**Kick-off: SCARA arm for the hire fleet**

A rental firm hires out packing cells by the week. It needs a four-axis SCARA robot arm: two links that swing level, and a tool that lifts and turns at their end. Temporary staff pick, pack and assemble with it, and some will crash it. We supply the arm with its motors; the firm has its own drives and controllers. Plan for 500 a year, at a works cost of €6,000 or less.

**Work**
- Reach 700 mm, stroke 200 mm, payload 6 kg.
- It also serves parts 250 mm from the first axis, and sweeps at least 230° round it.
- The tool flange's face comes down to 100 mm above the mounting plane or lower, and rises to at least 240 mm.
- The tool flange bears 60 N down, 200 N up when pressing, and 180 N sideways.
- It lifts at 0.9 m/s or faster, and repeats within ±0.05 mm.

**Fits**
- Floor plates: four M12 at 150 x 190 mm. Post plates, open in the middle: four M12 on a 150 mm square.
- Tools: ISO 9409-1-63-4-M6, with four 6 mm air lines at 6 bar.
- Supply: 230 V, 1,550 W of rated motor power in all.
- Footprint within 220 x 350 mm, and height within 900 mm under the cell's roof.
- Two people lift it into place: 45 kg at most.

**Hire life**
- The load must not drop when power is cut.
- A full-speed overrun of any axis, with full payload, may cost only cheap parts.
- A fitter can open the arm, and reach the back of its connectors, without undoing a cable or hose.
- Halls are dry, with cardboard dust. Nobody washes the arm down.

Processes and suppliers are open.

**Design reasoning**

## What 6 kg at 700 mm asks of each axis

The sideways load sets the swinging joints, and pressing sets the lift.

| Axis | Load | Available, rated / peak |
|---|---|---|
| Shoulder | 180 N x 0.70 m = 126 N m | 76 / 216 N m |
| Elbow | 180 N x 0.34 m = 61 N m | 39 / 98 N m |
| Lift | 200 N | 280 / 840 N |
| Roll | reaction to 280 N of thrust: 280 x 0.025 / 2π = 1.1 N m | 6.4 / 19.1 N m |

The reducers limit shoulder and elbow: their motors could give 2.4 x 50 = 120 N m and 1.27 x 50 = 64 N m continuously, before losses. A cycle's mean torque must stay under the rated values.

Pressing tilts the shoulder's bearing with 200 N x 0.7 m = 140 N m, of the 1,000 N m that it bears at rest.

## Four choices that fix the layout

| Question | Chosen | Rejected | Why it loses |
|---|---|---|---|
| Split of the reach | 360 + 340 mm | 425 + 275 mm | With the elbow at 145° it comes no nearer than 255 mm; the chosen pair reaches 211 mm |
| Joint gears | strain wave, 50:1 | planetary with 3' of play | 3' at 700 mm is 0.6 mm; the brief allows ±0.05 mm |
| Lift and roll | one hollow ball screw spline with two driven nuts | a slide that carries a roll motor | The slide lifts a 1.3 kg motor as well, and its cable flexes with each stroke |
| Lines to the outer arm | conduit outside | hollow joints | The lines need a 32 mm bore, so both joint motors must leave their axes and gain a transmission each, which the cost aim doesn't allow |

The shoulder motor stands in the column. The column's top, at 281 mm, puts the tool flange between 73 and 273 mm above the mounting plane.

## One quill, two nuts

The quill is 25 mm across, with an 18 mm bore for the air hoses and a lead of 25 mm. Turning the screw nut alone lifts; turning both nuts together rolls.

- **Lift:** a 20:40 belt. At 1.1 m/s the motor turns at 1.1 / 0.025 x 2 x 60 = 5,280 rpm.
- **Roll:** 24:90, then 20:56, which makes 10.5:1. At peak the second belt pulls 1.91 x 3.75 x 0.95 / 0.0159 = 430 N, of an allowed 450 N. In braking the losses add to the pull and take it past 450 N, so the firm's drive must limit this motor's braking torque to 1.8 N m.

Both motors are the same 200 W type and both have brakes. With only the screw nut held, the load could still unscrew the quill through it.

With the stroke down, the tool hangs 268 mm under the spline nut. There 180 N bends the quill by about 180 x 268³ / (3 x 206,000 x 14,000) = 0.4 mm, ball grooves not counted. The arm must settle before it places.

## Stops for people who crash it

A steel block under the inner arm carries a thin aluminium cup on each side. In a runaway one cup folds against a rib on the column: 210 J over 22 mm is 9.5 kN. This tilts the reducer's bearing with an estimated 580 N m. The cup is then replaced and the reducer checked.

Rubber buffers end the lift's travel at both ends. Steel circlips in the quill take their force, so it doesn't pass through the tool flange's clamp. The ring above the tool flange passes on an estimated 6.9 kN, and its circlip bears only 7 kN: the ring must get longer or softer before release. The elbow has a steel block with 5 mm rubber pads, for slow overruns only.

## Castings, plate and moulded covers at 500 a year

| Pieces | Material | Process | What it asks of the shape |
|---|---|---|---|
| Base, tray | aluminium A356 | sand casting with a core, milling | 1.5° draft, walls of 8 and 7 mm |
| Inner arm | 6061-T6 | milling from plate | pockets open below, with round corners |
| Motor adapters, stage spacer, stop disc | 6061-T6 | turning | drilled where screws pass |
| Tool flange, clamp cap | 6061-T6 | turning, milling | split hub |
| Motor plates, nut plate, stage bracket, nut pulleys | 6061-T6 | milling | flat seats, open bores |
| Connector plate, round covers, cover strip, blanking plate, hose post | 5052-H32 | laser; the post is bent | one thickness per piece |
| Conduit bracket | steel S235 | laser, bending | 3 mm inside radii |
| Hood, rear cover | PA6 | rotational moulding | even 3.5 mm wall |
| Stop blocks, stage shaft, stop collar | steel C45 | milling or turning | |
| Crush cups | 6063-T6 | turning | |
| Pads, buffers, hose grip | NBR | cutting | |
| Hose guide | acetal | turning | |
| Hub washers | stainless 304 | laser | |

Die casting and injection moulding would give cheaper pieces, but 500 arms a year must pay for the tools. Sand patterns and rotational moulds suit the €6,000 better. The inner arm needs accurate seats on both sides in any case, so it is milled whole and needs no pattern.

Bought are servos, reducers, the screw spline, the other four pulleys, belts, bearings, seals, conduit and fittings.

## Nine lines over a turning elbow

Four motor cables, two earth wires, four air hoses and a purge hose start at the connector plate. One motor cable and one earth wire stay in the base. The rest climb through a conduit of 36 mm bore to a swivel on the elbow axis.

Under the hood the motor cables hang in a free loop of about 760 mm. The elbow twists it by 145° / 0.76 m = 191° per metre, of the cable's rated 360°. The air hoses end in unions on a post, and a second set loops from there into the quill.

## Putting it together, and getting back in

1. Build the shoulder's and the elbow's motor, adapter and wave generator on the bench.
2. Lower the shoulder drive and its reducer into the base, then bolt on the inner arm.
3. Fit the elbow drive to the tray, and the tray to the inner arm.
4. Fit the spline nut, second roll belt, intermediate stage and roll motor. Lower in the quill with its screw nut, then fit the lift motor.
5. Tension the belts. Add hose post, tool flange, bracket, conduit and lines.
6. Close with rear cover, hood, connector plate and floor cover.

The hood's back is a separate cover, and its roof slot opens toward that cover. The hood therefore comes off past the conduit by eight screws. Service loops let the wired connector plate come out 100 mm.

## Check against the brief

| Target | Verdict |
|---|---|
| Reach 700 mm, stroke 200 mm | Met: 360 + 340 mm; 200 mm |
| Payload 6 kg | The lift carries it; cycle to be tested |
| Parts at 250 mm, 230° sweep | Met: 211 mm, 260°; close in, a sweep centred ahead needs the elbow to change sides |
| Flange height | Met: 73 to 273 mm |
| 60, 200 and 180 N at the tool | Within the axes' peak with the arm at rest; stiffness to be tested |
| Lift 0.9 m/s | Geared for 1.1 m/s; to be tested |
| ±0.05 mm | To be tested |
| Floor, post and tool patterns, four air lines | Met: 150 x 190 mm, 150 mm square, four M6 on 63 mm; four 6 mm hoses with 10 bar unions |
| 230 V, 1,550 W | Met: 750 + 400 + 2 x 200 W |
| Footprint | Met over the bare sockets: 184 x 310 mm; with plugs and their cables to be checked |
| Height 900 mm | About 800 mm at the conduit's crown; to be checked over the whole swing |
| 45 kg | Budget 34 kg; the parts add up to an estimated 38 kg; to be weighed |
| No drop without power | Two brakes hold it; to be tested |
| Overrun costs cheap parts only | Shoulder to be tested, and the lift once its lower buffer is changed; **elbow missed**; roll has no hard stop, and what its overrun costs is to be tested |
| Opening without undoing lines | Met on the floor: the hood passes the conduit, the connector plate comes out 100 mm. On a post the opening must let the 109 x 202 mm plate through; the firm must be asked for its size |
| Dry dust | The quill is bare below the outer arm; the other drives are covered, but with narrow gaps and no gaskets; no IP class claimed. A dust test must show whether the quill needs a bellows, which isn't in the model; the tray's nose has holes for one |
| €6,000 | Not costed, parts and work are still to be priced; served by sand casting, rotational moulding, the outside conduit and shared 200 W motors |

Weak spots, of which I accept only the last:

- After a fast elbow overrun, block, lug and reducer need inspection. Before release the elbow must get crush cups too, smaller than the shoulder's because the tray passes only 14 mm above the inner arm, and proved by running it into them at full speed with 6 kg; energy and room are still to be worked out, and the cups may cost some of its 145° swing, of which parts at 250 mm need 139°. The model doesn't have these cups yet: its elbow still has only the steel block with rubber pads. A sample of each lot of crush cups is crushed before the lot is used.
- At full stretch the shoulder can't drive the payload at 3 g. The load leaves 90 N m, enough for 2.1 kg m², and the outer arm has about 13 kg x (0.5 m)² = 3.3 kg m². The controller must accelerate more gently there; the firm must be asked whether its cycles allow that.
- With both joints near their ends, a lowered tool can hit the back of the base. The controller must bar that zone, whose limits are still to be worked out for the manual.
- Both brakes sit ahead of their belts, so a broken belt can drop the load. The manual therefore has the tool set down or propped before anyone reaches under it, and the three belts changed at a fixed interval, which a wear test must give before release. The hazard stays open until both nuts have brakes of their own, which the model lacks.
- A new shoulder motor means taking the arm off, and a new second roll belt means taking out the quill, the spline pulley and the intermediate stage.

design.py (build123d, millimetres) builds the pieces and their assembly, and ends with product, the parts list, where each made piece names the folder of its shop programs. Its other words: bodies: what moves as one, the first standing still; joins: how the copies of a body hold; joints: a tree, each at 0 in the pose drawn; stops: copies that meet at the end of a range; loops: pins that close a linkage; couples: gears, screws, belts and cables; cables: drawn only; order: each copy with the way it comes from, and how far; show: about six seconds of the product at work; stands: false if it is held, hung or bolted down; mounted: what a wall, door or bench holds; yearly: how many are made in a year; spec: the ratings, loads, sizes and flows of such a product; drives: what moves each axis; tools: tool points with their payload; unit: two parts of one bought reducer or screw. Part 1 of 4:

FILE: design.py
"""Four-axis SCARA arm: 700 mm reach, 200 mm stroke, 6 kg payload, floor build."""

from functools import cache
from math import acos, asin, cos, degrees, hypot, pi, radians, sin, sqrt, tan
from types import SimpleNamespace as Sizes

from build123d import *


UP = (Align.CENTER, Align.CENTER, Align.MIN)
DOWN = (Align.CENTER, Align.CENTER, Align.MAX)


def polar(r, angle):
    return r * cos(radians(angle)), r * sin(radians(angle))


def ring(pcd, count, start=0):
    return [polar(pcd / 2, start + k * 360 / count) for k in range(count)]


def both(points):
    """Each point and its mirror image across the first axis."""
    return [(u, side * v) for u, v in points for side in (1, -1)]


def belt_stage(pitch, width, length, small, large):
    """A toothed belt on two pulleys, with the centre distance that its length gives."""
    r1, r2, centres = small * pitch / 2 / pi, large * pitch / 2 / pi, length / 2
    for _ in range(30):
        lean = asin((r2 - r1) / centres)
        centres = (length - r1 * (pi - 2 * lean) - r2 * (pi + 2 * lean)) / 2 / cos(lean)
    form, land, back, root, depth, tip = {3: ("GT", 0.38, 0.9, 0.85, 1.14, 0.25), 5: ("HTD", 0.57, 1.2, 1.55, 2.16, 0.48)}[pitch]  # ISO 13050, G3M and H5M
    return Sizes(form=form, pitch=pitch, width=width, face=width + 2, length=length, small=small, large=large, centres=centres, land=land, back=back, root=root, depth=depth, tip=tip, flare=6)


def tip_radius(belt, teeth):
    return teeth * belt.pitch / 2 / pi - belt.land


def groove_centres(belt, teeth):
    return ring(2 * (tip_radius(belt, teeth) - belt.depth + belt.root), teeth)


# ---------------------------------------------------------------- Axes
INNER_LINK, OUTER_LINK = 360, 340
SHOULDER_RANGE, ELBOW_RANGE, ROLL_RANGE, STROKE = 130, 145, 360, 200
SHOULDER_POSE, ELBOW_POSE, FLANGE_POSE = -112, -67, 39  # the shoulder's zero is +y, away from the wall flange
LIFT_LEFT = 66
OVERTURN, OVERTRAVEL = 2, 4  # from each end of a range to its buffer: degrees, mm
ZERO_SLOT = Sizes(width=6, depth=4, start=68, end=100)  # a gauge bar slides across shoulder or elbow when it stands at zero
BASE_TOP, ARM_TOP, SEAM = 281, 377, 471  # heights above the floor; tray and hood meet at SEAM

# ---------------------------------------------------------------- Screws
PITCH = {3: 0.5, 4: 0.7, 5: 0.8, 6: 1, 8: 1.25, 10: 1.5, 12: 1.75}
TAP_DRILL = {3: 2.5, 4: 3.3, 5: 4.2, 6: 5, 8: 6.8, 10: 8.5}
CLEAR = {3: 3.4, 4: 4.5, 5: 5.5, 6: 6.6, 8: 9, 10: 11, 12: 13.5}
CAP_HEAD = {3: (5.5, 2.5), 4: (7, 3), 5: (8.5, 4), 6: (10, 5), 8: (13, 6), 10: (16, 8)}  # ISO 4762: head, key
RUN_OUT, DRILL_POINT, LEAD_IN = 3, 140, 0.5  # pitches drilled beyond a thread; point angle; chamfer of every seat
SINK_D = 9.2  # countersink for ISO 10642 M4
RIBBED = {4: Sizes(bore=4.3, d=7, t=0.5), 5: Sizes(bore=5.3, d=9, t=0.6), 6: Sizes(bore=6.4, d=10, t=0.7)}  # ribbed spring lock washers, under screws with a short grip
LIMITER_D, LIMITER_RIM, LIMITER_T = {4: 6.5, 5: 8}, {4: 7.6, 5: 9.5}, 0.5  # flanged steel sleeves carry the screws' preload through hood and rear cover; the heads hide them
DOWEL_FLOAT = 2  # a dowel that only clocks a piece stands in an H7 slot, which is this much longer than wide

# ---------------------------------------------------------------- Servo motors: IEC flanges
SERVO_750 = Sizes(frame=80, length=130, flange=9, corner=53, pilot=70, pcd=90, screw=6, shaft=19, shaft_l=35, key=(6, 22), rotor=44, end_screw=5)
SERVO_400 = Sizes(frame=60, length=120, flange=7, corner=40, pilot=50, pcd=70, screw=5, shaft=14, shaft_l=30, key=(5, 18), rotor=32, end_screw=5)
SERVO_200 = Sizes(frame=60, length=125, flange=7, corner=40, pilot=50, pcd=70, screw=5, shaft=11, shaft_l=30, key=(4, 14), rotor=26, end_screw=None)
PILOT_H, SHAFT_SHOULDER, KEY_END, ENCODER_L = 3, 3.5, 4, 26
SOCKET_D, SOCKET_OUT, SOCKET_BACK, PLUG_D, PLUG_IN, PLUG_L = 15, 7, 10, 11, 9, 26
KEY_SEAT = {4: 2.5, 5: 3, 6: 3.5}  # DIN 6885: depth in the shaft

# ---------------------------------------------------------------- Strain wave units, from the output face toward the motor
RATIO = 50
SHOULDER = Sizes(servo=SERVO_750, body_d=113, body_h=45, flange_d=138, flange_t=12, pilot_d=90, pilot_h=4.5, holes=ring(125, 12, 15), own_holes=[], screw=6,
                 out_d=80, out_h=25, out_holes=ring(55, 8, 22.5), out_screw=10, out_thread=19, dowel=(34, 0), teeth_d=81, wave_h=11,
                 seal=(30, 47), seal_rubber="NBR", o_ring=90, adapter_t=8, boss_d=112, motor_z=85)
ELBOW = Sizes(servo=SERVO_400, body_d=86, body_h=36, flange_d=107, flange_t=10, pilot_d=67, pilot_h=3, holes=ring(96, 4, 22.5), own_holes=ring(96, 4, 67.5), screw=5,
              out_d=63, out_h=21, out_holes=ring(42, 8, 22.5), out_screw=8, out_thread=16, dowel=(26, 0), teeth_d=63, wave_h=9,
              seal=(22, 35), seal_rubber="FKM", o_ring=67, adapter_t=10, boss_d=84, motor_z=70)
NOTCH_W = 10  # the screws in own_holes pass the adapter, and hold the reducer while its motor is out
OUT_PROUD, ROLLER, CUP_WALL, WAVE_SUNK = 2.5, 5, 0.8, 0.5
OUT_DOWEL, DOWEL_IN, DOWEL_SLOT_DEPTH = 5, 6, 6.5
SEAL_W, SEAL_GRIP, O_CORD, O_GROOVE = 7, 0.3, 2, (2.7, 1.5)
MOTOR_THREAD = 13
WASHER_D, WASHER_T = 28, 3  # it shuts the keyway against the grease
SHOULDER_Z = BASE_TOP + SHOULDER.adapter_t + SHOULDER.flange_t + SHOULDER.body_h  # the output faces above the floor
ELBOW_Z = ARM_TOP - 16

# ---------------------------------------------------------------- Base
COLUMN_R, COLUMN_TOP_R, BASE_WALL, RIM_H = 72, 68.5, 8, 26
BASE_HALF, WALL_FACE, WALL_T, DRAFT = 92, 185, 19, 1.5
FOOT_T, FOOT_CORNER, FOOT_FRONT, FOOT_PAD, SPOT_Z, SPOT_D = 15, 82, 100, 12.5, 11, 21
FLANGE_TOP, FLANGE_EDGE, FLANGE_TOP_HALF, FLANGE_KNEE, FLANGE_R = 231, 217, 90, 85, 18
BOX_HALF, BOX_TOP, BOX_EDGE, BOX_R, BOX_BLEND, CAST_R = 63, 229, 222, 8, 20, 4
BOLT_HALF, WALL_BOLT_Z, WALL_DOWEL_Z, WALL_DOWEL, WALL_DOWEL_L = 75, (55, 205), 189, 8, 10
FOOT_BOLT_Y, WALL_SEAT, BACK_FACE = (65, -125), 18, 8  # the seats are back-faced for ISO 4762 M12 screws on ISO 7092 washers, 20 across
FOOT_HOLES = [(x, y) for y in FOOT_BOLT_Y for x in (-BOLT_HALF, BOLT_HALF)]
WALL_HOLES = [(x, z) for z in WALL_BOLT_Z for x in (-BOLT_HALF, BOLT_HALF)]
WALL_DOWELS = [(x, WALL_DOWEL_Z) for x in (-BOLT_HALF, BOLT_HALF)]
FOOT_DOWELS = [(x, sum(FOOT_BOLT_Y) / 2) for x in (-BOLT_HALF, BOLT_HALF)]  # as in the wall flange
FLOOR_T, EXIT_D, EXIT_COVER_D, EXIT_RECESS, EXIT_HOLES = 14, 96, 122, 5, ring(110, 4, 45)  # the unused cable exit
RING_THREAD, BOX_FLOOR = 13, 12
CONDUIT_Y, CONDUIT_Z, CONDUIT_PAD = -133, 233, 61
CONDUIT_THREAD, GLAND_HOLE = (40, 1.5), 40.3  # EN 60423 M40, through a plain hole
GLAND_WALL, GLAND_SEAT_D, GLAND_NUT = 10, 56, (46, 5)  # its lock nut lies on a back-faced seat
PLUG_ANGLE, PLUG_Z, PLUG_THREAD, PLUG_SINK = 27, 243, 6, 14
MARK_ANGLE, MARK_Z, MARK_D, MARK_DEPTH, MARK_POINT = -106, 278, 4, 0.5, 118  # a drilled index mark beside the stop rib

# ---------------------------------------------------------------- Connector plate, about its middle
PLATE_W, PLATE_H, PLATE_R, PLATE_T, PLATE_Z, PLATE_GAP = 109, 202, 18, 4, 113, 0.5
PLATE_RECESS = (PLATE_W + 2 * PLATE_GAP, PLATE_H + 2 * PLATE_GAP, PLATE_R + PLATE_GAP)
WINDOW = (85, 175, 5.5)
PLATE_SCREWS, PLATE_THREAD = both([(-33, 93), (33, 93)]) + [(-47, 0), (47, 0)], 8
SOCKETS = [(-25, -70 + 36.5 * k) for k in range(4)]
SOCKET_HOLE, SOCKET_SCREWS = 30, both([(-13.5, 13.5), (13.5, 13.5)])
AIR_PORTS = [(30, -51.5 + 37 * k) for k in range(4)]
PURGE_PORT, PORT_THREAD, PORT_HOLE, PORT_NOSE, EARTH_AT = (-27, 72), 12, 12.5, 13, (8, 69)
SOCKET_OUT_L = 25
SOCKET_FLANGE_T, SOCKET_TAIL, PORT_TAIL, LUG_REACH, LUG_H = 4, 16, 16, 10, 10

# ---------------------------------------------------------------- Inner arm, from its top face on the shoulder axis
ARM_R, ARM_WAIST, ARM_DEPTH = 78, 39, 95
SLOPE_FROM, SLOPE, SLOPE_R = 175, 7, 600  # the underside rises toward the elbow
ARM_WALL, ARM_HUB_R, RIB_T, RIB_ANGLE = 6, 97, 7, 26
STOP_HUB_R = 104  # underneath, the shoulder's hub reaches further, to back its stop block
POCKET_R, POCKET_Z, SIDE_POCKET_R, SIDE_POCKET_Z = 11, -8, 8.5, -20  # depths
SKIRT = (142, -33)  # room for the shoulder unit: diameter, up to
ELBOW_WELL = (90, -14)
SHOULDER_POCKET, ELBOW_POCKET = (124, -17), (124, -28)  # room for the screw heads
COVER_D, COVER_T, COVER_HOLES, COVER_THREAD = 154, 1.5, ring(139, 4, 45), 9
STRIP_R, STRIP_GAP, STRIP_HOLES = 6, 0.3, [(INNER_LINK / 2 + k * 70, 0) for k in (-1, 0, 1)]  # the cover strip, let into the top

# ---------------------------------------------------------------- Stops of shoulder and elbow
# A steel block is let into the inner arm at each joint, and held by class 12.9 screws. Its pads (NBR, 90 Shore A) take a slow overrun.
STOP = Sizes(length=18, width=40, height=13, sunk=8, play=0.2, corner=2.5, edge=1, holes=both([(0, 8.5)]), screw=8, seat=4.5, bore=14, thread=20)  # the block's chamfers clear the pocket's round corners
STOP_PAD = Sizes(length=13, height=11, t=5, corner=1.5)
STOP_R = 83  # from each axis to the middle of its pads
LUG_ROOT, LUG_TIP, LUG_OUT = 58, 91, 92  # of the tray's lug: the ends of a flank, along the pad, and the ridge
STOP_RIB = Sizes(flank=10.5, root=58, tip=96, corner=2, fillet=5)  # on the column; its flanks lie on radii, so that they take the cups square
# The shoulder's block carries a crush cup on each side. In a runaway with the full load (210 J) one cup folds at about 9.5 kN over 22 of the 23 mm that it can give,
# and stops the arm short of the conduit. That tilts the reducer's bearing with 580 of the 1000 N m that it bears at rest; the cup is then renewed and the reducer checked.
SHOULDER_STOP = Sizes(x=85, height=19, holes=[(0, 0)])
CUP = Sizes(d=16, bore=13.7, length=38, floor=2.5, rim_d=19, rim_t=2, angle=30, z=11, screw=4, thread=7)  # its axis is a tangent halfway through the crush
CUP_PAD = Sizes(t=3, bore=9)  # the key reaches the cup's screw through it

# ---------------------------------------------------------------- Tray, from the seam on the elbow axis
REAR_R, NOSE_R, TRAY_WALL, TRAY_EDGE, KEEL_BLEND = 72, 60, 7, 8, 12
BOSS_Z, BELLY_Z, CONE_Z, NOSE_Z = -92.5, -78, -80.5, -133
SCOOP_X, SCOOP_Z, SCOOP_SLOPE = (10, 340), -54, 33  # the arched chamfer under each flank
KEEL_TOP, KEEL_BOTTOM, NOSE_END_R = (130, 18), (310, 10), 35  # tail of the keel: place, radius
HEEL_X, HEEL_R, HEEL_HOLE, NOSE_HOLES, NOSE_STEP = 271, 9, (270, 0), ring(60, 4, 45), (54, 1.5)
GAUGE_HOLE, GAUGE_PIN = (286, 0), (5, 8)  # a setting gauge, pinned here and in the tool flange's dowel hole, gives the zeros of roll and lift
HEEL_THREAD, NOSE_THREAD, RIM_THREAD = 8, 6, 10
PAD_X, PAD_Z, PAD, PAD_PITCH, PAD_THREAD = (93, 217), -32, (44, 13, 4), 15, 7  # the threads end inside the wall
PAD_DRAFT, PAD_LOBE = 17, 9  # the left pads have a lobe toward the nose
FLATS = [(-10, 170, -36.5, 41, 69.5), (340, 80, -39, 40, 59.5)]  # clamping flats: middle, length, height, depth, off centre
HOOD_SCREW_X, HOOD_SCREW_IN, HOOD_BOSS_R = (38, 193, 290), 5.5, 6
ELBOW_SEAT_Z = ELBOW_Z + ELBOW.body_h - SEAM
DECK_Z, DECK_T, DECK_Y, DECK_EDGE, DECK_BOSS_R, DECK_THREAD = -19, 8, 48, 5.5, 7, 13
NUT_SEAT_Z, NUT_ROOM_D, NUT_BLOCK_R, NOSE_BORE, SEAT_STOCK = -83, 89, 47, 50, 2
NUT_BOSS_Z = -38  # the nut plate's bosses end above the second roll belt
REAR_BOSS_R, EARTH_ANGLE = 61, 222
BRACKET_HOLES, EARTH_HOLE = both([polar(REAR_BOSS_R, 164)]), polar(REAR_BOSS_R, EARTH_ANGLE)

# ---------------------------------------------------------------- Quill and its nuts
QUILL_D, QUILL_BORE, QUILL_L, LEAD, BALL_D, SPLINES = 25, 18, 435, 25, 3, 6
NUT_D, NUT_RING_D, NUT_FLANGE_D, NUT_FLANGE_T, NUT_THREAD = 47, 66, 86, 7, 12
NUT_HOLES, PULLEY_HOLES = ring(75, 6), ring(38, 6)
NUT_BALLS = Sizes(d=5, count=24, pcd=49, gap=2)  # two angular contact rows in each nut
SPLINE_NUT = Sizes(seat=NUT_SEAT_Z, ring=(-22, 7), nut=(-47, 24), pulley_end=1, balls=(-16, 0))  # from the flange's seat
SCREW_NUT = Sizes(seat=DECK_Z + DECK_T, ring=(-8, 21), nut=(-17, 41), pulley_end=0, balls=(-1, 15))
NUT_SCREW_ANGLE = 30  # of the nut plate's front screws
NUT_PLATE = Sizes(r=52.5, back=46, corner=35, holes=both([polar(48.5, NUT_SCREW_ANGLE), (0, 48.5), (-28, 48.5)]), dowels=both([(-14, 48)]), dowel=4, dowel_in=(8, 4.5))

# ---------------------------------------------------------------- Belt drives
# At the motors' peak the belts pull 120, 165 and 430 N, of an allowed 260, 300 and 450 N.
LIFT_BELT, FIRST_BELT, SECOND_BELT = belt_stage(5, 15, 350, 20, 40), belt_stage(3, 15, 330, 24, 90), belt_stage(5, 25, 550, 20, 56)
UPPER_BELT_Z, LOWER_BELT_Z = -32.5, -56
PULLEY_WEB, PULLEY_WELL, PULLEY_BORE, PULLEY_HUB, PULLEY_FLANGE, SET_SCREW_Z = 6, 50, 27, 24, 1, 14
LIFT_X = OUTER_LINK - LIFT_BELT.centres
STAGE_X = OUTER_LINK - SECOND_BELT.centres
ROLL_X = STAGE_X - FIRST_BELT.centres
MOTOR_PLATE_L, MOTOR_SLOTS, STAGE_L, STAGE_SLOTS, SLOT_TRAVEL, DECK_CORNER = 68, both([(-24, DECK_Y), (24, DECK_Y)]), 44, both([(-12, 52), (12, 52)]), 5, 4
# A spring balance, hooked in these holes, tensions each belt while its plate is screwed down: first the stage with 400 N, then the roll and the lift motor with 150 N.
PULL_HOLES, PULL_D = both([(0, 42)]), 5
DECK_HOLES = [(at + x, y) for at, slots in ((ROLL_X, MOTOR_SLOTS), (STAGE_X, STAGE_SLOTS), (LIFT_X, MOTOR_SLOTS)) for x, y in slots]
BEARING = Sizes(bore=15, d=32, w=9, race=10.2)  # 6002
BEARING_Z, STAGE_BOSS_D, STAGE_H, STAGE_LIP_D, CLIP_GROOVE = (3, 28), 42, 41, 28, (33.7, 1.3)  # from the deck; DIN 472 groove
SPACER = Sizes(d=BEARING.d - 0.2, length=BEARING_Z[1] - BEARING_Z[0] - BEARING.w)
STAGE_SHAFT = Sizes(collar=19, end_d=12, step=-4, end=LOWER_BELT_Z - SECOND_BELT.face / 2 - DECK_Z, thread=8, key=(4, 36), key_z=-23.5)
POST = Sizes(t=3, radius=3, heel=-10, face=36, width=72, top_width=52, taper=(20, 120), height=196, fork=STAGE_BOSS_D + 2, holes=both([(0, 29)]))  # for the hoses, from the stage's axis and deck
UNIONS = both([(183, 13), (157, 13)])  # in the post: height, y

# ---------------------------------------------------------------- Hood, from the seam on the elbow axis
HOOD_H, HOOD_WALL, HOOD_DRAFT, HOOD_R = 256, 3.5, 0.6, 7
ROOF_KNEE, ROOF_SLOPE, ROOF_R = 153, 27, 190
BLISTER = Sizes(half=43, edge=14, corner=16, side=[(-40, 2), (-93, 12), (-90, 225), (-83, HOOD_H), (-40, HOOD_H)])  # on the hood's back: x, z
TOWER_H, TOWER_R, TOWER_BACK, TOWER_ARC, TOWER_EDGE, TOWER_SKIRT = 295, 40, 228, 102, 10, 12
RECESS = Sizes(width=12.5, back=9, depth=11, floor=3, height=83, back_height=64)
BLANK_X, BLANK_Z, BLANK, BLANK_HOLES = 288, 97, (93, 24, 1.5, 8), [(-40, 0), (40, 0)]
PORT_RECESS, RIVET_NUT = Sizes(length=60, width=20, depth=5, corner=5, draft=10), Sizes(hole=6, head=8, length=10, thread=4.5)
OUTLET_D, OUTLETS = 12, [(-18, 0), (0, 0), (18, 0)]  # for the buyer's lines, behind the blanking plate
SWIVEL_BORE, SWIVEL_SPIGOT, SWIVEL_FLANGE, SWIVEL_HOLES = 38, 5, (74, 56, 5), [(-28, 0), (28, 0)]
# The hood's back is a cover of its own, and the roof's slot opens toward it: with the elbow at zero the hood lifts straight off, past swivel and conduit, and no line is undone.
ROOF_GAP, ROOF_SCREWS = 1, both([(50, 22)])
REAR_SEAM, REAR_GAP = -40, 0.8
STANDOFF_HOLES = [(y, z) for z in (45, 200) for y in (-18, 18)]  # four standoffs reach from the bracket to the rear cover: y, z
DIMPLE = Sizes(d=12, draft=20)
STANDOFF_M = 4  # both threads, major diameter
STANDOFF_PITCH = 0.7  # thread pitch
STANDOFF_L = 40  # length of the hexagon, the height that it gives
STANDOFF_STUD = 8  # stud length
STANDOFF_AF = 7  # width across flats
STANDOFF_DEPTH = 8  # female thread depth
BRACKET = Sizes(t=3, radius=3, width=68, back=-45, foot_r=67.5, front=60, height=HOOD_H - HOOD_WALL)
CLINCH_HOLE, CLINCH_BODY, LOCK_T, WASHER_M5 = {4: 5.4, 5: 6.4}, {4: 7.9, 5: 8.7}, 0.7, 1
WIRE_CLIP = Sizes(d=4, t=1.2, width=10, reach=10, screw=4, hole=(-20, 60))  # on the bracket's upright, for the earth wire: y, z
CABLE_CLIP = Sizes(d=22, t=1.4, width=12, reach=19, screw=5, hole=(24, -20))  # under the bracket's top, tight on the motor cables: x, y
CABLE_GUIDE = Sizes(d=25, t=1.4, width=12, reach=20.5, screw=5, hole=(137, 17.5))  # on the hose post, loose on them: height, y

# ---------------------------------------------------------------- Tool flange, from its face: ISO 9409-1-63-4-M6
TOOL_D, TOOL_T, TOOL_PILOT, TOOL_PILOT_H, TOOL_HOLES, TOOL_THREAD, TOOL_DOWEL = 80, 19, 40, 6, ring(63, 4, 45), 10, (31.5, 0)
TOOL_DOWEL_D, TOOL_DOWEL_IN = 6, 7
HUB_D, HUB_TOP, QUILL_SEAT, CAP_GAP, CAP_SEAT, CAP_BORE = 46, 52, 14, 1, 6, 8
CAP_SCREWS = [(y, z) for z in (28, 40) for y in (-17.5, 17.5)]
CROSS_PIN, CROSS_PIN_Z = 4, 27
# The ring (NBR, 90 Shore A) grips the quill and meets the spline nut. It takes a full-speed overrun (16 J) in 6.2 mm at 6.9 kN.
# Its steel collar stands on a circlip in the quill, which bears 7 kN; both lie free in a well of the hub, so the flange gets none of that force.
BUFFER = Sizes(d=34.5, wall=5, length=14, top=64)
COLLAR_D, COLLAR_H, CIRCLIP_T = 38, 4, 1.2
COLLAR_Z = BUFFER.top - BUFFER.length - COLLAR_H
WELL_D, WELL_Z = COLLAR_D + 1, COLLAR_Z - CIRCLIP_T - 0.3
HOSE_GRIP, HOSE_SWING = Sizes(d=21, t=5, holes=ring(11, 4, 45), hole=5.6, squeeze=0.3), 220  # a rubber disc under the quill's end holds the hoses
TOOL_Z = SPLINE_NUT.seat + SPLINE_NUT.nut[0] - LIFT_LEFT - OVERTRAVEL - BUFFER.top  # from the seam
QUILL_TOP_Z = TOOL_Z + QUILL_SEAT + QUILL_L

# ---------------------------------------------------------------- Top of the quill
# The sleeve (NBR, 90 Shore A) lands on the screw nut's fixed ring, and takes a full-speed overrun (16 J) in 7 mm at 4.6 kN; the circlip bears 7 kN.
SLEEVE = Sizes(d=62, wall=6, length=27)
DISC_T, QUILL_GROOVE = 6, (23.9, 1.3)  # DIN 471
SLEEVE_Z = SCREW_NUT.seat + SCREW_NUT.ring[1] + STROKE + OVERTRAVEL - LIFT_LEFT
DISC_TOP_Z = SLEEVE_Z + SLEEVE.length + DISC_T
GUIDE_D, GUIDE_SKIRT, GUIDE_BORE, GUIDE_LIP, GUIDE_MOUTH, GUIDE_HOLES = 56, 35, 17, 3, 2.5, ring(45, 3)
GUIDE_H = QUILL_TOP_Z - DISC_TOP_Z + GUIDE_LIP

# ---------------------------------------------------------------- Conduit, NW 36
CONDUIT_D, CONDUIT_BORE, CONDUIT_WALL, CORRUGATION = 42, 36, 0.6, 6.2
GRIP_D, GRIP_L, GRIP_DEPTH, FITTING_BORE, GLAND_HEX, GLAND_H, GLAND_THREAD = 50, 28, 20, 32, 52, 48, 19
ELBOW_RISE, ELBOW_BEND, ELBOW_REACH, ELBOW_TUBE, SWIVEL_NECK = 44, 31, 88, 39, 9
GLAND_CORNERS, ELBOW_BAND, CATCH_SLIT = 56, 20, Sizes(back=7, width=2.5, depth=3, angle=100)
CROSSING_Z = 680  # where the conduit crosses the shoulder axis
RISER = [(-123, 345), (-97, 415), (-60, 492), (-25, 566), (-6, 625)]  # its way up from the base: y, z
ARCH = [(6, 728), (24, 755), (58, 772), (109, 778), (182, 773)]  # and along the inner arm: x, z
CABLE_D, HOSE_D, EARTH_D, PURGE_D = 10, 6, 4, 4
# The lay in the fittings' bore, across it and toward the outside of the elbow's bend: the motor cables and the earth wire are one bundle, and the hoses lie opposite it
BUNDLE_AT, BUNDLE_LAY = polar(6.2, 30), [*ring(11.8, 3, 330), polar(7.8, 270)]  # elbow, roll, lift, earth
HOSE_LAY, PURGE_LAY = [polar(12.5, 210 + 29 * k) for k in (-1.5, -0.5, 1.5, 0.5)], polar(7.2, 101)
# Nothing holds the bundle between the swivel's bend and the cable clip. It hangs in a loop past the motors, whose 760 mm take the elbow's 145 degrees: 190 of the cables' rated 360 degrees a metre.
LOOP = Sizes(radius=82, back=-26, left=43, bottom=10, slant=60)
RUN = Sizes(radius=33, back=-22, z=164, lane=-48)  # the cables' fixed way from the clip to the plugs
# In the base every line lies in a service loop, so that the wired connector plate comes out 100. Each runs in from the plate to y, goes by its corners, and turns toward its end at z
SERVICE_BEND = 3.3  # diameters
SERVICE_LOOPS = {
    "shoulder": (-144, [(22, -103, 33)], 47), "elbow": (-164, [(-19, -124, 108), (-5, -54, 99)], 201), "lift": (-127, [(-30, -84, 94)], 190), "roll": (-122, [(-42, -89, 94)], 204),
    "tray earth": (-162, [(32, -132, 154), (57, -92, 134)], 206), "base earth": (-162, [(-37, -112, 134)], 36), "purge": (-164, [(-34, -109, 182), (-49, -111, 21)], 206),
    "air 1": (-119, [(-13, -120, 134)], 208), "air 2": (-102, [(-4, -129, 151)], 204), "air 3": (-165, [(30, -119, 132), (26, -81, 138)], 203), "air 4": (-154, [(31, -113, 170), (20, -106, 131)], 138),
}
HOSE_BELLY = Sizes(x=90, y=-14, sag=22)
# The tool's hoses rise ahead of the post and turn down into the quill in bends of five diameters. Each of the grip's holes has its union and its place of rising, so that none crosses another.
HOSE_LOOP = Sizes(length=245, radius=5 * HOSE_D, unions=(3, 1, 0, 2), rise=(272, 262, 262, 272))
HOSE_ENDS = [(44, 66), (58, 75), (48, 81), (34, 69)]  # the hoses hang out of the flange: aside, down


# ================================================================ Shared sketches and features
def outline(points, plane=Plane.XY, radius=0):
    with BuildSketch(plane) as sketch:
        with BuildLine():
            Polyline(*points, close=True)
        make_face()
        if radius:
            fillet(sketch.vertices(), radius)
    return sketch.sketch


def half_section(points):
    """(radius, height) corners, to be revolved about z."""
    return outline(points, Plane.XZ)


def teardrop(x0, r0, x1, r1, z=0):
    """Two circles on the x axis with their common tangents."""
    lean = degrees(acos((r0 - r1) / (x1 - x0)))
    (u0, v0), (u1, v1) = polar(r0, lean), polar(r1, lean)
    with BuildSketch(Plane.XY.offset(z)) as sketch:
        with BuildLine():
            Line((x0 + u0, -v0), (x1 + u1, -v1))
            ThreePointArc((x1 + u1, -v1), (x1 + r1, 0), (x1 + u1, v1))
            Line((x1 + u1, v1), (x0 + u0, v0))
            ThreePointArc((x0 + u0, v0), (x0 - r0, 0), (x0 + u0, -v0))
        make_face()
    return sketch.sketch


def on(plane, points):
    return [plane.location * Pos(*point) for point in points]


def level(z, down=False):
    """A face at that height; from below, x stays and y turns over."""
    return Plane((0, 0, z), (1, 0, 0), (0, 0, -1 if down else 1))


def point_length(d, angle=DRILL_POINT):
    return d / 2 / tan(radians(angle / 2))


@cache
def tapped(size, depth):
    """A blind thread under z = 0, with its run-out and the drill's point."""
    core, end = TAP_DRILL[size] / 2, depth + RUN_OUT * PITCH[size]
    with BuildPart() as hole:
        revolve(half_section([(0, 0), (size / 2, 0), (size / 2, -depth), (core, -depth), (core, -end), (0, -end - point_length(2 * core))]), Axis.Z)
    return hole.part


@cache
def reamed(d, depth):
    """A blind H7 hole under z = 0, drilled 0.2 smaller and 1 deeper."""
    core = d / 2 - 0.1
    with BuildPart() as hole:
        revolve(half_section([(0, 0), (d / 2, 0), (d / 2, -depth), (core, -depth), (core, -depth - 1), (0, -depth - 1 - point_length(2 * core))]), Axis.Z)
    return hole.part


@cache
def seat(d, depth):
    """A bore under z = 0 with its lead-in."""
    with BuildPart() as hole:
        revolve(half_section([(0, 0), (d / 2 + LEAD_IN, 0), (d / 2, -LEAD_IN), (d / 2, -depth), (0, -depth)]), Axis.Z)
    return hole.part


def cut(shape, places):
    with Locations(*places):
        add(shape, mode=Mode.SUBTRACT)


def drill(d, depth, places):
    with Locations(*places):
        Cylinder(d / 2, depth, align=DOWN, mode=Mode.SUBTRACT)


def hexagon(flats, z=0):
    with BuildSketch(Plane.XY.offset(z)) as sketch:
        RegularPolygon(flats / 2, 6, major_radius=False)
    return sketch.sketch


def key_slot(shaft, width, length, z):
    """The floor of a keyseat on the +x side of a shaft."""
    with BuildSketch(Plane.YZ.offset(shaft / 2 - KEY_SEAT[width])) as sketch:
        with Locations((0, z)):
            SlotOverall(length, width, rotation=90)
    return sketch.sketch


def keyed_bore(shaft, width):
    with BuildSketch() as sketch:
        Circle(shaft / 2)
        Rectangle(shaft / 2 - KEY_SEAT[width] + width + 0.3, width, align=(Align.MIN, Align.CENTER))
    return sketch.sketch


def stop_lug(angle):
    """A lug along +x whose flanks lie flat on the pad of a block that stands at that angle to either side."""
    root, tip = (tuple(Vector(u, -STOP.width / 2 - STOP_PAD.t).rotate(Axis.Z, angle))[:2] for u in (LUG_ROOT, LUG_TIP))
    return outline([root, (root[0], -root[1]), (tip[0], -tip[1]), (LUG_OUT, 0), tip])


def stop_rib():
    """Its plan along +x, from inside the column."""
    r = STOP_RIB
    with BuildSketch() as plan:
        add(outline([polar(r.root, r.flank), polar(r.root, -r.flank), polar(r.tip, -r.flank), (r.tip, 0), polar(r.tip, r.flank)]))
        fillet(plan.vertices().group_by(Axis.X)[1], r.corner)
    return plan.sketch


def zero_slot(place):
    """It runs outward along the place's x axis."""
    with BuildSketch(place) as sketch:
        with Locations(((ZERO_SLOT.start + ZERO_SLOT.end) / 2, 0)):
            SlotOverall(ZERO_SLOT.end - ZERO_SLOT.start, ZERO_SLOT.width)
    return sketch.sketch


def dowel_slot(place, d):
    """It is long along the place's x axis, which points at the pilot or the other dowel."""
    with BuildSketch(place) as sketch:
        SlotCenterToCenter(DOWEL_FLOAT, d)
    return sketch.sketch


def inside_corners(part):
    """The edges at which two faces meet in a hollow corner."""
    found = {}
    for face in part.faces():
        for edge in face.edges():
            found.setdefault(edge, []).append(face)
    hollow = []
    for edge, faces in found.items():
        if len(faces) == 2:
            a, b = (face.normal_at(edge @ 0.5) for face in faces)
            if a.get_angle(b) > 15 and part.is_inside(edge @ 0.5 + (a - b).normalized() * 0.2):
                hollow.append(edge)
    return ShapeList(hollow)


# ================================================================ Base
WALL = Plane((0, -WALL_FACE, 0), (1, 0, 0), (0, -1, 0))
PANEL = Plane((0, -WALL_FACE, PLATE_Z), (1, 0, 0), (0, -1, 0))
PLUG_FACE, MARK_FACE = (Plane((*polar(COLUMN_TOP_R + (COLUMN_R - COLUMN_TOP_R) * (1 - z / BASE_TOP), angle), z), z_dir=(*polar(1, angle), 0)) for angle, z in ((PLUG_ANGLE, PLUG_Z), (MARK_ANGLE, MARK_Z)))
RIB_TOP = Plane((0, 0, BASE_TOP), (0, -1, 0), (0, 0, 1))
BASE_RISE = BASE_HALF * tan(radians(DRAFT))  # the mould parts on x = 0


def box_section(inset, floor):
    half, edge = BOX_HALF - inset, BOX_EDGE - inset
    with BuildSketch(Plane.XZ) as sketch:
        with BuildLine():
            Polyline((-half, edge), (-half, floor), (half, floor), (half, edge))
            ThreePointArc((half, edge), (0, BOX_TOP - inset), (-half, edge))
        make_face()
        fillet(sketch.vertices() if inset else sketch.vertices().group_by(Axis.Y)[-1], BOX_R)
    return sketch.sketch


@cache
def base_form():
    """The outside of the casting: foot, column, connector box, wall flange and stop rib."""
    front = -WALL_FACE + WALL_T
    with BuildPart() as column:
        Cone(COLUMN_R, COLUMN_TOP_R, BASE_TOP, align=UP, rotation=(0, 0, -90))
        extrude(box_section(0, 0), WALL_FACE, dir=(0, -1, 0))
        fillet(inside_corners(column.part), BOX_BLEND)
    with BuildPart() as form:
        with BuildSketch() as foot:
            with BuildLine():
                Polyline((-BASE_HALF, FOOT_CORNER), (-BASE_HALF, -WALL_FACE), (BASE_HALF, -WALL_FACE), (BASE_HALF, FOOT_CORNER))
                ThreePointArc((BASE_HALF, FOOT_CORNER), (0, FOOT_FRONT), (-BASE_HALF, FOOT_CORNER))
            make_face()
            fillet(foot.vertices().group_by(Axis.Y)[-1], CAST_R)
        extrude(amount=2 * FOOT_T)
        roof = [(-BASE_HALF, 0), (BASE_HALF, 0), (BASE_HALF, FOOT_T), (0, FOOT_T + BASE_RISE), (-BASE_HALF, FOOT_T)]
        extrude(outline(roof, Plane.XZ), WALL_FACE, both=True, mode=Mode.INTERSECT)
        add(column.part)
        fillet([edge for edge in inside_corners(form.part) if edge.bounding_box().max.Z < 2 * FOOT_T], BOX_R / 2)
        add(wall_flange(front))
        extrude(RIB_TOP * stop_rib(), BASE_TOP - BOX_EDGE, dir=(0, 0, -1))
        fillet([edge for edge in inside_corners(form.part) if edge.center().Z > BOX_EDGE and edge.center().Y > CONDUIT_Y], STOP_RIB.fillet)
        with Locations((0, CONDUIT_Y, CONDUIT_Z)):
            Cylinder(CONDUIT_PAD / 2, BASE_WALL, align=DOWN)
        fillet([edge for edge in inside_corners(form.part) if edge.center().Y < CONDUIT_Y and edge.length > FLANGE_KNEE and edge.geom_type == GeomType.LINE], CAST_R)
        for x, y in FOOT_HOLES:  # lowered pads for the floor bolts
            side = 1 if x > 0 else -1
            inner, outer, spread = BOX_HALF + CAST_R + 1, BASE_HALF + 1, 34 if y < 0 else 24
            floor = Plane((side * BASE_HALF, y, FOOT_PAD), (1, 0, side * -tan(radians(DRAFT))), (side * tan(radians(DRAFT)), 0, 1))
            corners = [(side * (u - BASE_HALF), v) for u, v in ((inner, 8 - spread), (outer, -spread), (outer, spread), (inner, spread - 8))]
            extrude(outline(corners, floor), FOOT_T, dir=(0, 0, 1), mode=Mode.SUBTRACT)
    return form.part


def wall_flange(front):
    with BuildPart() as flange:
        with BuildSketch(WALL) as face:
            with BuildLine():
                Polyline((-FLANGE_TOP_HALF, FLANGE_EDGE), (-BASE_HALF, FLANGE_KNEE), (-BASE_HALF, 0), (BASE_HALF, 0), (BASE_HALF, FLANGE_KNEE), (FLANGE_TOP_HALF, FLANGE_EDGE))
                ThreePointArc((FLANGE_TOP_HALF, FLANGE_EDGE), (0, FLANGE_TOP), (-FLANGE_TOP_HALF, FLANGE_EDGE))
            make_face()
            fillet(face.vertices().group_by(Axis.Y)[-1], FLANGE_R)
        extrude(amount=-2 * WALL_T)
        plan = [(-BASE_HALF, -WALL_FACE), (BASE_HALF, -WALL_FACE), (BASE_HALF, front), (0, front + BASE_RISE), (-BASE_HALF, front)]
        extrude(outline(plan), BASE_TOP, dir=(0, 0, 1), mode=Mode.INTERSECT)
    return flange.part


@cache
def base_room():
    """What the core leaves: the motor's room in the column and the connector box"""
    low, high, neck = COLUMN_R - BASE_WALL, COLUMN_TOP_R - BASE_WALL, SHOULDER.boss_d / 2 - 3
    rim = BASE_TOP - RIM_H
    with BuildPart() as room:
        revolve(half_section([(0, 0), (EXIT_D / 2, 0), (EXIT_D / 2, FLOOR_T), (low - CAST_R, FLOOR_T), (low, FLOOR_T + CAST_R), (high, rim - BASE_WALL), (neck, rim), (neck, BASE_TOP), (0, BASE_TOP)]), Axis.Z)
        extrude(box_section(BASE_WALL, BOX_FLOOR), WALL_FACE - WALL_T + 2, dir=(0, -1, 0))
        fillet(room.faces().sort_by(Axis.Y)[0].edges(), CAST_R - 1)
    return room.part


def on_panel(width, height, radius):
    with BuildSketch(PANEL) as sketch:
        RectangleRounded(width, height, radius)
    return sketch.sketch


def make_base():
    with BuildPart() as base:
        add(base_form())
        add(base_room(), mode=Mode.SUBTRACT)
        # Seat of the shoulder drive
        cut(seat(SHOULDER.boss_d, RIM_H + BASE_WALL), [(0, 0, BASE_TOP)])
        cut(tapped(SHOULDER.screw, RING_THREAD), on(level(BASE_TOP), SHOULDER.holes))
        extrude(zero_slot(RIB_TOP), -ZERO_SLOT.depth, mode=Mode.SUBTRACT)
        # Seat of the conduit's gland
        drill(GLAND_HOLE, GLAND_WALL, [(0, CONDUIT_Y, CONDUIT_Z)])
        drill(GLAND_SEAT_D, BACK_FACE, [(0, CONDUIT_Y, CONDUIT_Z - GLAND_WALL)])
        # Floor flange
        drill(CLEAR[12], FOOT_T, on(level(0, down=True), [(x, -y) for x, y in FOOT_HOLES]))
        drill(SPOT_D, BACK_FACE, on(level(SPOT_Z, down=True), [(x, -y) for x, y in FOOT_HOLES]))
        cut(reamed(WALL_DOWEL, WALL_DOWEL_L), on(level(0, down=True), [(x, -y) for x, y in FOOT_DOWELS]))
        drill(EXIT_COVER_D + 2, EXIT_RECESS, on(level(0, down=True), [(0, 0)]))
        drill(4, FLOOR_T - EXIT_RECESS + 1, on(level(EXIT_RECESS, down=True), EXIT_HOLES))
        drill(6, BOX_FLOOR, [(0, CONDUIT_Y, BOX_FLOOR)])  # earth screw, reached through the gland's hole
        # Wall flange
        drill(CLEAR[12], WALL_T + BASE_RISE, on(WALL, WALL_HOLES))
        drill(SPOT_D, BACK_FACE, on(WALL.offset(-WALL_SEAT), WALL_HOLES))
        cut(reamed(WALL_DOWEL, WALL_DOWEL_L), on(WALL, WALL_DOWELS))
        extrude(on_panel(*PLATE_RECESS), -PLATE_T, mode=Mode.SUBTRACT)
        extrude(on_panel(*WINDOW), -WALL_T, mode=Mode.SUBTRACT)
        cut(tapped(4, PLATE_THREAD), on(PANEL.offset(-PLATE_T), PLATE_SCREWS))
        # Inspection plug
        with Locations(PLUG_FACE):
            Cylinder(PLUG_THREAD / 2, 3 * BASE_WALL, mode=Mode.SUBTRACT)
            with Locations((0, 0, 1)):
                Cone(1, PLUG_SINK / 2 + 1, PLUG_SINK / 2, align=DOWN, mode=Mode.SUBTRACT)
        # Index mark
        drill(MARK_D, 2 * MARK_DEPTH, [MARK_FACE.offset(MARK_DEPTH)])
        with Locations(MARK_FACE.offset(-MARK_DEPTH)):
            Cone(0, MARK_D / 2, point_length(MARK_D, MARK_POINT), align=DOWN, mode=Mode.SUBTRACT)
    return base.part


def make_connector_plate():
    with BuildPart() as plate:
        with BuildSketch():
            RectangleRounded(PLATE_W, PLATE_H, PLATE_R)
        extrude(amount=-PLATE_T)
        drill(SOCKET_HOLE, PLATE_T, SOCKETS)
        drill(CLEAR[3], PLATE_T, [(x + u, y + v) for x, y in SOCKETS for u, v in SOCKET_SCREWS])
        drill(PORT_HOLE, PLATE_T, [*AIR_PORTS, PURGE_PORT])
        drill(CLEAR[6], PLATE_T, [EARTH_AT])
        with Locations(*PLATE_SCREWS):
            CounterSinkHole(CLEAR[4] / 2, SINK_D / 2, PLATE_T, 90)
    return plate.part


def round_cover(d, holes):
    with BuildPart() as cover:
        with BuildSketch():
            Circle(d / 2)
            with Locations(*holes):
                Circle(CLEAR[4] / 2, mode=Mode.SUBTRACT)
        extrude(amount=COVER_T)
    return cover.part


def make_floor_cover():
    return round_cover(EXIT_COVER_D, EXIT_HOLES)


# ================================================================ Shoulder and elbow drives
def adapter_section(unit):
    """From the face that lies on the reducer to the motor's face."""
    top, c = unit.motor_z - unit.body_h - unit.flange_t, LEAD_IN
    pilot, motor, seal, boss, rim = unit.pilot_d / 2, unit.servo.pilot / 2, unit.seal[1] / 2, unit.boss_d / 2 - 0.08, unit.flange_d / 2
    well, lip = top - SHAFT_SHOULDER, top - SHAFT_SHOULDER - SEAL_W - 1
    return Sizes(top=top, through=2 * seal - 6,
                 gear_side=[(pilot + O_GROOVE[0], 0), (pilot + O_GROOVE[0], O_GROOVE[1]), (pilot + 0.3, O_GROOVE[1]), (pilot, O_GROOVE[1] + 0.3), (pilot, unit.pilot_h + 1), (seal - 3, unit.pilot_h + 1)],
                 motor_side=[(motor + c, top), (motor, top - c), (motor, well), (seal + c, well), (seal, well - c), (seal, lip), (seal - 3, lip)],
                 outside=[(boss - 1, top), (boss, top - 1), (boss, unit.adapter_t), (rim - c, unit.adapter_t), (rim, unit.adapter_t - c), (rim, 0)])


def adapter_notches(unit):
    with BuildSketch() as notches:
        for hole in map(Vector, unit.own_holes):
            SlotCenterPoint(hole + hole.normalized() * NOTCH_W / 2, hole, NOTCH_W)
    return notches.sketch


def adapter(unit):
    section = adapter_section(unit)
    with BuildPart() as part:
        revolve(half_section(section.gear_side + section.motor_side[::-1] + section.outside), Axis.Z)
        drill(CLEAR[unit.screw], unit.adapter_t, on(level(unit.adapter_t), unit.holes))
        if unit.own_holes:
            extrude(adapter_notches(unit), unit.adapter_t, mode=Mode.SUBTRACT)
        cut(tapped(unit.servo.screw, MOTOR_THREAD), on(level(section.top), ring(unit.servo.pcd, 4, 45)))
    return part.part


def make_shoulder_adapter():
    return adapter(SHOULDER)


def make_elbow_adapter():
    return adapter(ELBOW)


def make_hub_washer():
    with BuildPart() as washer:
        with BuildSketch():
            Circle(WASHER_D / 2)
            Circle(CLEAR[5] / 2, mode=Mode.SUBTRACT)
        extrude(amount=WASHER_T)
    return washer.part


def cup_rim(unit):
    return unit.body_h + unit.flange_t + unit.pilot_h - 0.5


def wave_face(unit):
    return cup_rim(unit) - WAVE_SUNK - unit.wave_h


def make_circular_spline(unit):
    """The fixed ring of a strain wave unit, with the outer race of its crossed roller bearing."""
    race, mid, top, teeth = unit.out_d / 2 + 0.1, (OUT_PROUD + unit.out_h) / 2, unit.body_h + unit.flange_t, unit.teeth_d / 2 + 0.05
    body, pilot = unit.body_d / 2 - 0.01, unit.pilot_d / 2 - 0.01
    with BuildPart() as part:
        revolve(half_section([(race, OUT_PROUD), (body - 1, OUT_PROUD), (body, OUT_PROUD + 1), (body, unit.body_h), (unit.flange_d / 2, unit.body_h), (unit.flange_d / 2, top),
                              (pilot, top), (pilot, top + unit.pilot_h - 0.3), (pilot - 0.3, top + unit.pilot_h), (teeth, top + unit.pilot_h), (teeth, unit.body_h), (teeth + 3, unit.body_h - 2),
                              (teeth + 3, unit.out_h), (race, unit.out_h), (race, mid + ROLLER), (race + ROLLER, mid), (race, mid - ROLLER)]), Axis.Z)
        drill(CLEAR[unit.screw], unit.flange_t, on(level(top), unit.holes + unit.own_holes))
    return part.part


def make_flexspline(unit):
    """The output flange with its rollers, and the thin cup."""
    out, mid, cup, floor = unit.out_d / 2 - 0.01, (OUT_PROUD + unit.out_h) / 2, unit.teeth_d / 2, unit.out_h + 2
    with BuildPart() as part:
        revolve(half_section([(0, 6), (out / 3, 6), (out / 3, 0), (out - LEAD_IN, 0), (out, LEAD_IN), (out, mid - ROLLER), (out + ROLLER + 0.05, mid), (out, mid + ROLLER), (out, unit.out_h),
                              (out / 2, unit.out_h), (out / 2, floor), (cup, floor), (cup, cup_rim(unit)), (cup - CUP_WALL, cup_rim(unit)), (cup - CUP_WALL, floor + CUP_WALL),
                              (out / 2, floor + CUP_WALL), (out / 2, floor + 3), (0, floor + 3)]), Axis.Z)
        drill(unit.out_screw, unit.out_thread, on(level(0, down=True), unit.out_holes))
        drill(OUT_DOWEL, DOWEL_IN, on(level(0, down=True), [unit.dowel]))
    return part.part


def make_wave_generator(unit):
    """The cam with its thin ball bearing, drawn round, and its keyed hub."""
    rim, low, high, hub, end = unit.teeth_d / 2 - CUP_WALL - 0.05, wave_face(unit), cup_rim(unit) - WAVE_SUNK, unit.seal[0] / 2, unit.motor_z - SHAFT_SHOULDER
    with BuildPart() as part:
        revolve(half_section([(0, low), (rim - 7, low), (rim - 7, low + 1.5), (rim - 2, low + 1.5), (rim - 2, low), (rim - LEAD_IN, low), (rim, low + LEAD_IN), (rim, high), (rim - 2, high), (rim - 2, high - 1.5),
                              (rim - 7, high - 1.5), (rim - 7, high), (hub, high), (hub, end - LEAD_IN), (hub - LEAD_IN, end), (0, end)]), Axis.Z)
        extrude(keyed_bore(unit.servo.shaft, unit.servo.key[0]), end, mode=Mode.SUBTRACT)
    return part.part


def make_shaft_seal(bore, outer):
    a, b = bore / 2, (outer + SEAL_GRIP) / 2
    with BuildPart() as seal:
        revolve(half_section([(b, 0), (b, SEAL_W), (a + 1, SEAL_W), (a + 1, 4), (a - 0.2, 2.2), (a - 0.2, 1.8), (a + 1.5, 1), (a + 2.5, 1), (a + 2.5, SEAL_W - 1.5), (b - 1.5, SEAL_W - 1.5), (b - 1.5, 0)]), Axis.Z)
    return seal.part


def make_o_ring(bore):
    with BuildPart() as o_ring:
        Torus((bore + O_CORD) / 2, O_CORD / 2)
    return o_ring.part

# ================================================================ Servo motors: the shaft points along +z from the flange at z = 0
def key_middle(servo):
    return servo.shaft_l - KEY_END - servo.key[1] / 2


def socket_face(servo):
    return Plane((0, servo.frame / 2 + SOCKET_OUT, SOCKET_BACK - servo.length), (1, 0, 0), (0, 0, -1))


def rotor_section(servo, gap):
    journal, drum, back = servo.shaft / 2 + 1.5 + gap / 10, servo.rotor / 2 + gap, ENCODER_L - servo.length
    front = -servo.flange - 12
    return [(journal, front + gap), (drum, front + gap), (drum, back + 22 - gap), (journal, back + 22 - gap), (journal, back - 8 + gap / 10), (drum - 2, back - 8 + gap / 10), (drum - 2, back - 11 - gap / 10), (0, back - 11 - gap / 10)]


def make_servo_case(servo):
    screws = ring(servo.pcd, 4, 45)
    with BuildPart() as case:
        with BuildSketch():
            Rectangle(servo.frame, servo.frame)
            Circle(servo.corner, mode=Mode.INTERSECT)
        extrude(amount=ENCODER_L - servo.length)
        with BuildSketch(level(-servo.flange)):  # corner reliefs for the screws
            for k in range(4):
                with Locations(polar(servo.pcd / 2 + 6, 45 + 90 * k)):
                    SlotCenterToCenter(12, servo.screw + 7, rotation=45 + 90 * k)
        extrude(amount=-servo.length, mode=Mode.SUBTRACT)
        with Locations((0, 0, -servo.length)):  # encoder cap
            Cylinder(servo.frame / 2 - 2, ENCODER_L, align=UP)
        chamfer(case.edges().sort_by(Axis.Z)[0], 2)
        Cylinder(servo.pilot / 2 - 0.01, PILOT_H, align=UP)
        chamfer(case.edges().sort_by(Axis.Z)[-1], LEAD_IN)
        drill(CLEAR[servo.screw], servo.flange, screws)
        with BuildSketch(socket_face(servo)):  # hybrid socket
            with Locations((0, SOCKET_OUT)):
                SlotCenterToCenter(2 * SOCKET_OUT, SOCKET_D, rotation=90)
        extrude(amount=-ENCODER_L)
        with BuildSketch(socket_face(servo)):
            add(plug_key())
        extrude(amount=-PLUG_IN, mode=Mode.SUBTRACT)
        revolve(half_section([(0, PILOT_H), (rotor_section(servo, 0.5)[0][0], PILOT_H), *rotor_section(servo, 0.5)]), Axis.Z, mode=Mode.SUBTRACT)
    return case.part


def make_servo_rotor(servo):
    r, tip = servo.shaft / 2 - 0.005, servo.shaft_l
    with BuildPart() as rotor:
        revolve(half_section([(0, tip), (r - LEAD_IN, tip), (r, tip - LEAD_IN), (r, SHAFT_SHOULDER), (servo.shaft / 2 + 1.5, SHAFT_SHOULDER), *rotor_section(servo, 0)]), Axis.Z)
        extrude(key_slot(servo.shaft, *servo.key, key_middle(servo)), servo.shaft, mode=Mode.SUBTRACT)
        if servo.end_screw:
            drill(servo.end_screw, 12, [(0, 0, tip)])
    return rotor.part


def plug_key():
    with BuildSketch() as sketch:
        Circle(PLUG_D / 2)
        Rectangle(PLUG_D - 2, PLUG_D, mode=Mode.INTERSECT)
    return sketch.sketch


def make_motor_plug():
    with BuildPart() as plug:
        extrude(plug_key(), -PLUG_IN)
        r = SOCKET_D / 2 - 1
        revolve(half_section([(0, 0), (r, 0), (r, PLUG_L - 8), (CABLE_D / 2 + 1, PLUG_L), (CABLE_D / 2, PLUG_L), (CABLE_D / 2, PLUG_L - 6), (0, PLUG_L - 6)]), Axis.Z)
    return plug.part


def make_key(width, length):
    with BuildPart() as key:
        with BuildSketch(Plane.YZ):
            SlotOverall(length, width, rotation=90)
        extrude(amount=width)
    return key.part


# ================================================================ Inner arm
FLANK_R = ((INNER_LINK / 2) ** 2 + ARM_WAIST**2 - ARM_R**2) / (2 * (ARM_R - ARM_WAIST))
UNDER_ELBOW = Plane((INNER_LINK, 0, -ARM_DEPTH + (INNER_LINK - SLOPE_FROM) * tan(radians(SLOPE))), (cos(radians(SLOPE)), 0, sin(radians(SLOPE))), (sin(radians(SLOPE)), 0, -cos(radians(SLOPE))))
STOP_PLACES = [Pos(INNER_LINK - STOP_R, 0, 0), Pos(SHOULDER_STOP.x, 0, -ARM_DEPTH) * Rot(180, 0, 0)]  # elbow, shoulder
STOP_SCREWS = [[place * Pos(*hole) for hole in block.holes] for place, block in zip(STOP_PLACES, (STOP, SHOULDER_STOP))]
STOP_PADS = [STOP_PLACES[0] * Plane((0, side * STOP.width / 2, STOP.height / 2), (1, 0, 0), (0, side, 0)).location for side in (1, -1)]
ARM_ZEROS = [Plane((INNER_LINK, 0, 0)), Plane((0, 0, -ARM_DEPTH), (-1, 0, 0), (0, 0, -1))]  # elbow, shoulder
ARM_DOWELS = [Pos(INNER_LINK, 0, ELBOW_Z - ARM_TOP) * Pos(*ELBOW.dowel), *on(level(SHOULDER_Z - ARM_TOP, down=True), [SHOULDER.dowel])]  # elbow, shoulder


def arm_plan(inset=0):
    """Round ends joined by hollow flanks."""
    r, mid = ARM_R - inset, INNER_LINK / 2
    x, y = polar(r, degrees(acos(mid / (FLANK_R + ARM_R))))
    with BuildSketch() as plan:
        with BuildLine():
            ThreePointArc((x, y), (-r, 0), (x, -y))
            ThreePointArc((x, -y), (mid, inset - ARM_WAIST), (INNER_LINK - x, -y))
            ThreePointArc((INNER_LINK - x, -y), (INNER_LINK + r, 0), (INNER_LINK - x, y))
            ThreePointArc((INNER_LINK - x, y), (mid, ARM_WAIST - inset), (x, y))
        make_face()
    return plan.sketch


def arm_web():
    """What lies between the walls and the hubs."""
    with BuildSketch() as web:
        add(arm_plan(ARM_WALL))
        with Locations((0, 0), (INNER_LINK, 0)):
            Circle(ARM_HUB_R, mode=Mode.SUBTRACT)
    return web.sketch


def strip_plan(gap=0):
    return Face(arm_web().face().outer_wire().offset_2d(-STRIP_R).offset_2d(STRIP_R - gap))


def stop_pocket(place):
    with BuildSketch(place) as pocket:
        RectangleRounded(STOP.length + STOP.play, STOP.width + STOP.play, STOP.corner)
    return pocket.sketch


@cache
def arm_pockets():
    """The four pockets between the crossed ribs: (outline, height of the floor, corner radius)."""
    with BuildSketch() as web:
        add(arm_web())
        Circle(STOP_HUB_R, mode=Mode.SUBTRACT)
        with Locations((INNER_LINK / 2, 0)):
            for side in (1, -1):
                Rectangle(INNER_LINK, RIB_T, rotation=side * RIB_ANGLE, mode=Mode.SUBTRACT)
    pockets = []
    for face in web.faces():
        floor, radius = (POCKET_Z, POCKET_R) if abs(face.center().Y) < 1 else (SIDE_POCKET_Z, SIDE_POCKET_R)
        pockets.append((Face(face.outer_wire().offset_2d(-radius).offset_2d(radius)), floor, radius))
    return pockets


def make_inner_arm():
    end = INNER_LINK + ARM_R + 1
    with BuildPart() as arm:
        extrude(arm_plan(), ARM_DEPTH, dir=(0, 0, -1))
        with BuildSketch(Plane.XZ) as side:
            add(outline([(-ARM_R - 1, 0), (-ARM_R - 1, -ARM_DEPTH), (SLOPE_FROM, -ARM_DEPTH), (end, -ARM_DEPTH + (end - SLOPE_FROM) * tan(radians(SLOPE))), (end, 0)]))
            fillet(side.vertices().filter_by_position(Axis.X, SLOPE_FROM - 1, SLOPE_FROM + 1), SLOPE_R)
        extrude(amount=2 * ARM_R, both=True, mode=Mode.INTERSECT)
        for face, floor, _ in arm_pockets():
            extrude(face.moved(Pos(0, 0, floor)), ARM_DEPTH, dir=(0, 0, -1), mode=Mode.SUBTRACT)
        # Shoulder end: the reducer rises into it, and is bolted from above
        drill(SKIRT[0], ARM_DEPTH, [(0, 0, SKIRT[1])])
        cut(seat(SHOULDER.out_d, SHOULDER_Z - ARM_TOP - SKIRT[1]), on(level(SKIRT[1], down=True), [(0, 0)]))
        drill(SHOULDER_POCKET[0], -SHOULDER_POCKET[1], [(0, 0)])
        drill(CLEAR[SHOULDER.out_screw], ARM_DEPTH, SHOULDER.out_holes)
        cut(tapped(4, COVER_THREAD), COVER_HOLES)
        # Elbow end: the reducer sinks into it, and is bolted from below
        elbow = Plane((INNER_LINK, 0, 0))
        drill(ELBOW_WELL[0], -ELBOW_WELL[1], [elbow])
        cut(seat(ELBOW.out_d, ARM_TOP - ELBOW_Z + ELBOW_WELL[1]), [elbow.offset(ELBOW_WELL[1])])
        drill(ELBOW_POCKET[0], ARM_DEPTH, [elbow.offset(ELBOW_POCKET[1])])
        drill(CLEAR[ELBOW.out_screw], ARM_DEPTH, on(elbow, ELBOW.out_holes))
        cut(tapped(4, COVER_THREAD), on(UNDER_ELBOW, COVER_HOLES))
        # Each reducer's pilot centres the arm, and its dowel clocks it
        for place in ARM_DOWELS:
            extrude(dowel_slot(place, OUT_DOWEL), -DOWEL_SLOT_DEPTH, mode=Mode.SUBTRACT)
        # Stops, zeros and cover strip
        for place in STOP_PLACES:
            extrude(stop_pocket(place), -STOP.sunk, mode=Mode.SUBTRACT)
        cut(tapped(STOP.screw, STOP.thread), [place * Pos(0, 0, -STOP.sunk) for screws in STOP_SCREWS for place in screws])
        for place in ARM_ZEROS:
            extrude(zero_slot(place), -ZERO_SLOT.depth, mode=Mode.SUBTRACT)
        extrude(strip_plan(), COVER_T, dir=(0, 0, -1), mode=Mode.SUBTRACT)
        cut(tapped(4, COVER_THREAD), on(level(-COVER_T), STRIP_HOLES))
    return arm.part


def make_arm_cover():
    return round_cover(COVER_D, COVER_HOLES)


def make_cover_strip():
    with BuildPart() as strip:
        extrude(strip_plan(STRIP_GAP), COVER_T, dir=(0, 0, 1))
        drill(CLEAR[4], COVER_T, on(level(COVER_T), STRIP_HOLES))
    return strip.part


def stop_plan():
    with BuildSketch() as plan:
        Rectangle(STOP.length, STOP.width)
        chamfer(plan.vertices(), STOP.corner)
    return plan.sketch


def make_stop_block():
    """The elbow's, from the arm's face."""
    with BuildPart() as block:
        extrude(stop_plan().moved(Pos(0, 0, -STOP.sunk)), STOP.sunk + STOP.height)
        chamfer(block.edges().filter_by(Plane.XY), STOP.edge)
        with Locations(*on(level(STOP.height), STOP.holes)):
            CounterBoreHole(CLEAR[STOP.screw] / 2, STOP.bore / 2, STOP.height - STOP.seat)
    return block.part


def make_stop_pad():
    with BuildPart() as pad:
        with BuildSketch():
            RectangleRounded(STOP_PAD.length, STOP_PAD.height, STOP_PAD.corner)
        extrude(amount=STOP_PAD.t)
    return pad.part


def cup_seat(side):
    """A face of the shoulder's block, placed so that the inner edge of the cup's pad meets the rib just beyond the range."""
    touch = Vector(polar(STOP_R - CUP.rim_d / 2, 180 - SHOULDER_RANGE - OVERTURN - STOP_RIB.flank))
    across, along = Vector(polar(1, CUP.angle)), Vector(polar(1, CUP.angle + 90))
    middle = touch + across * CUP.rim_d / 2 - along * (CUP.length + CUP_PAD.t)
    return Plane((middle.X - SHOULDER_STOP.x, side * middle.Y, CUP.z), (across.X, side * across.Y, 0), (along.X, side * along.Y, 0))


CUP_SEATS = [cup_seat(side) for side in (-1, 1)]
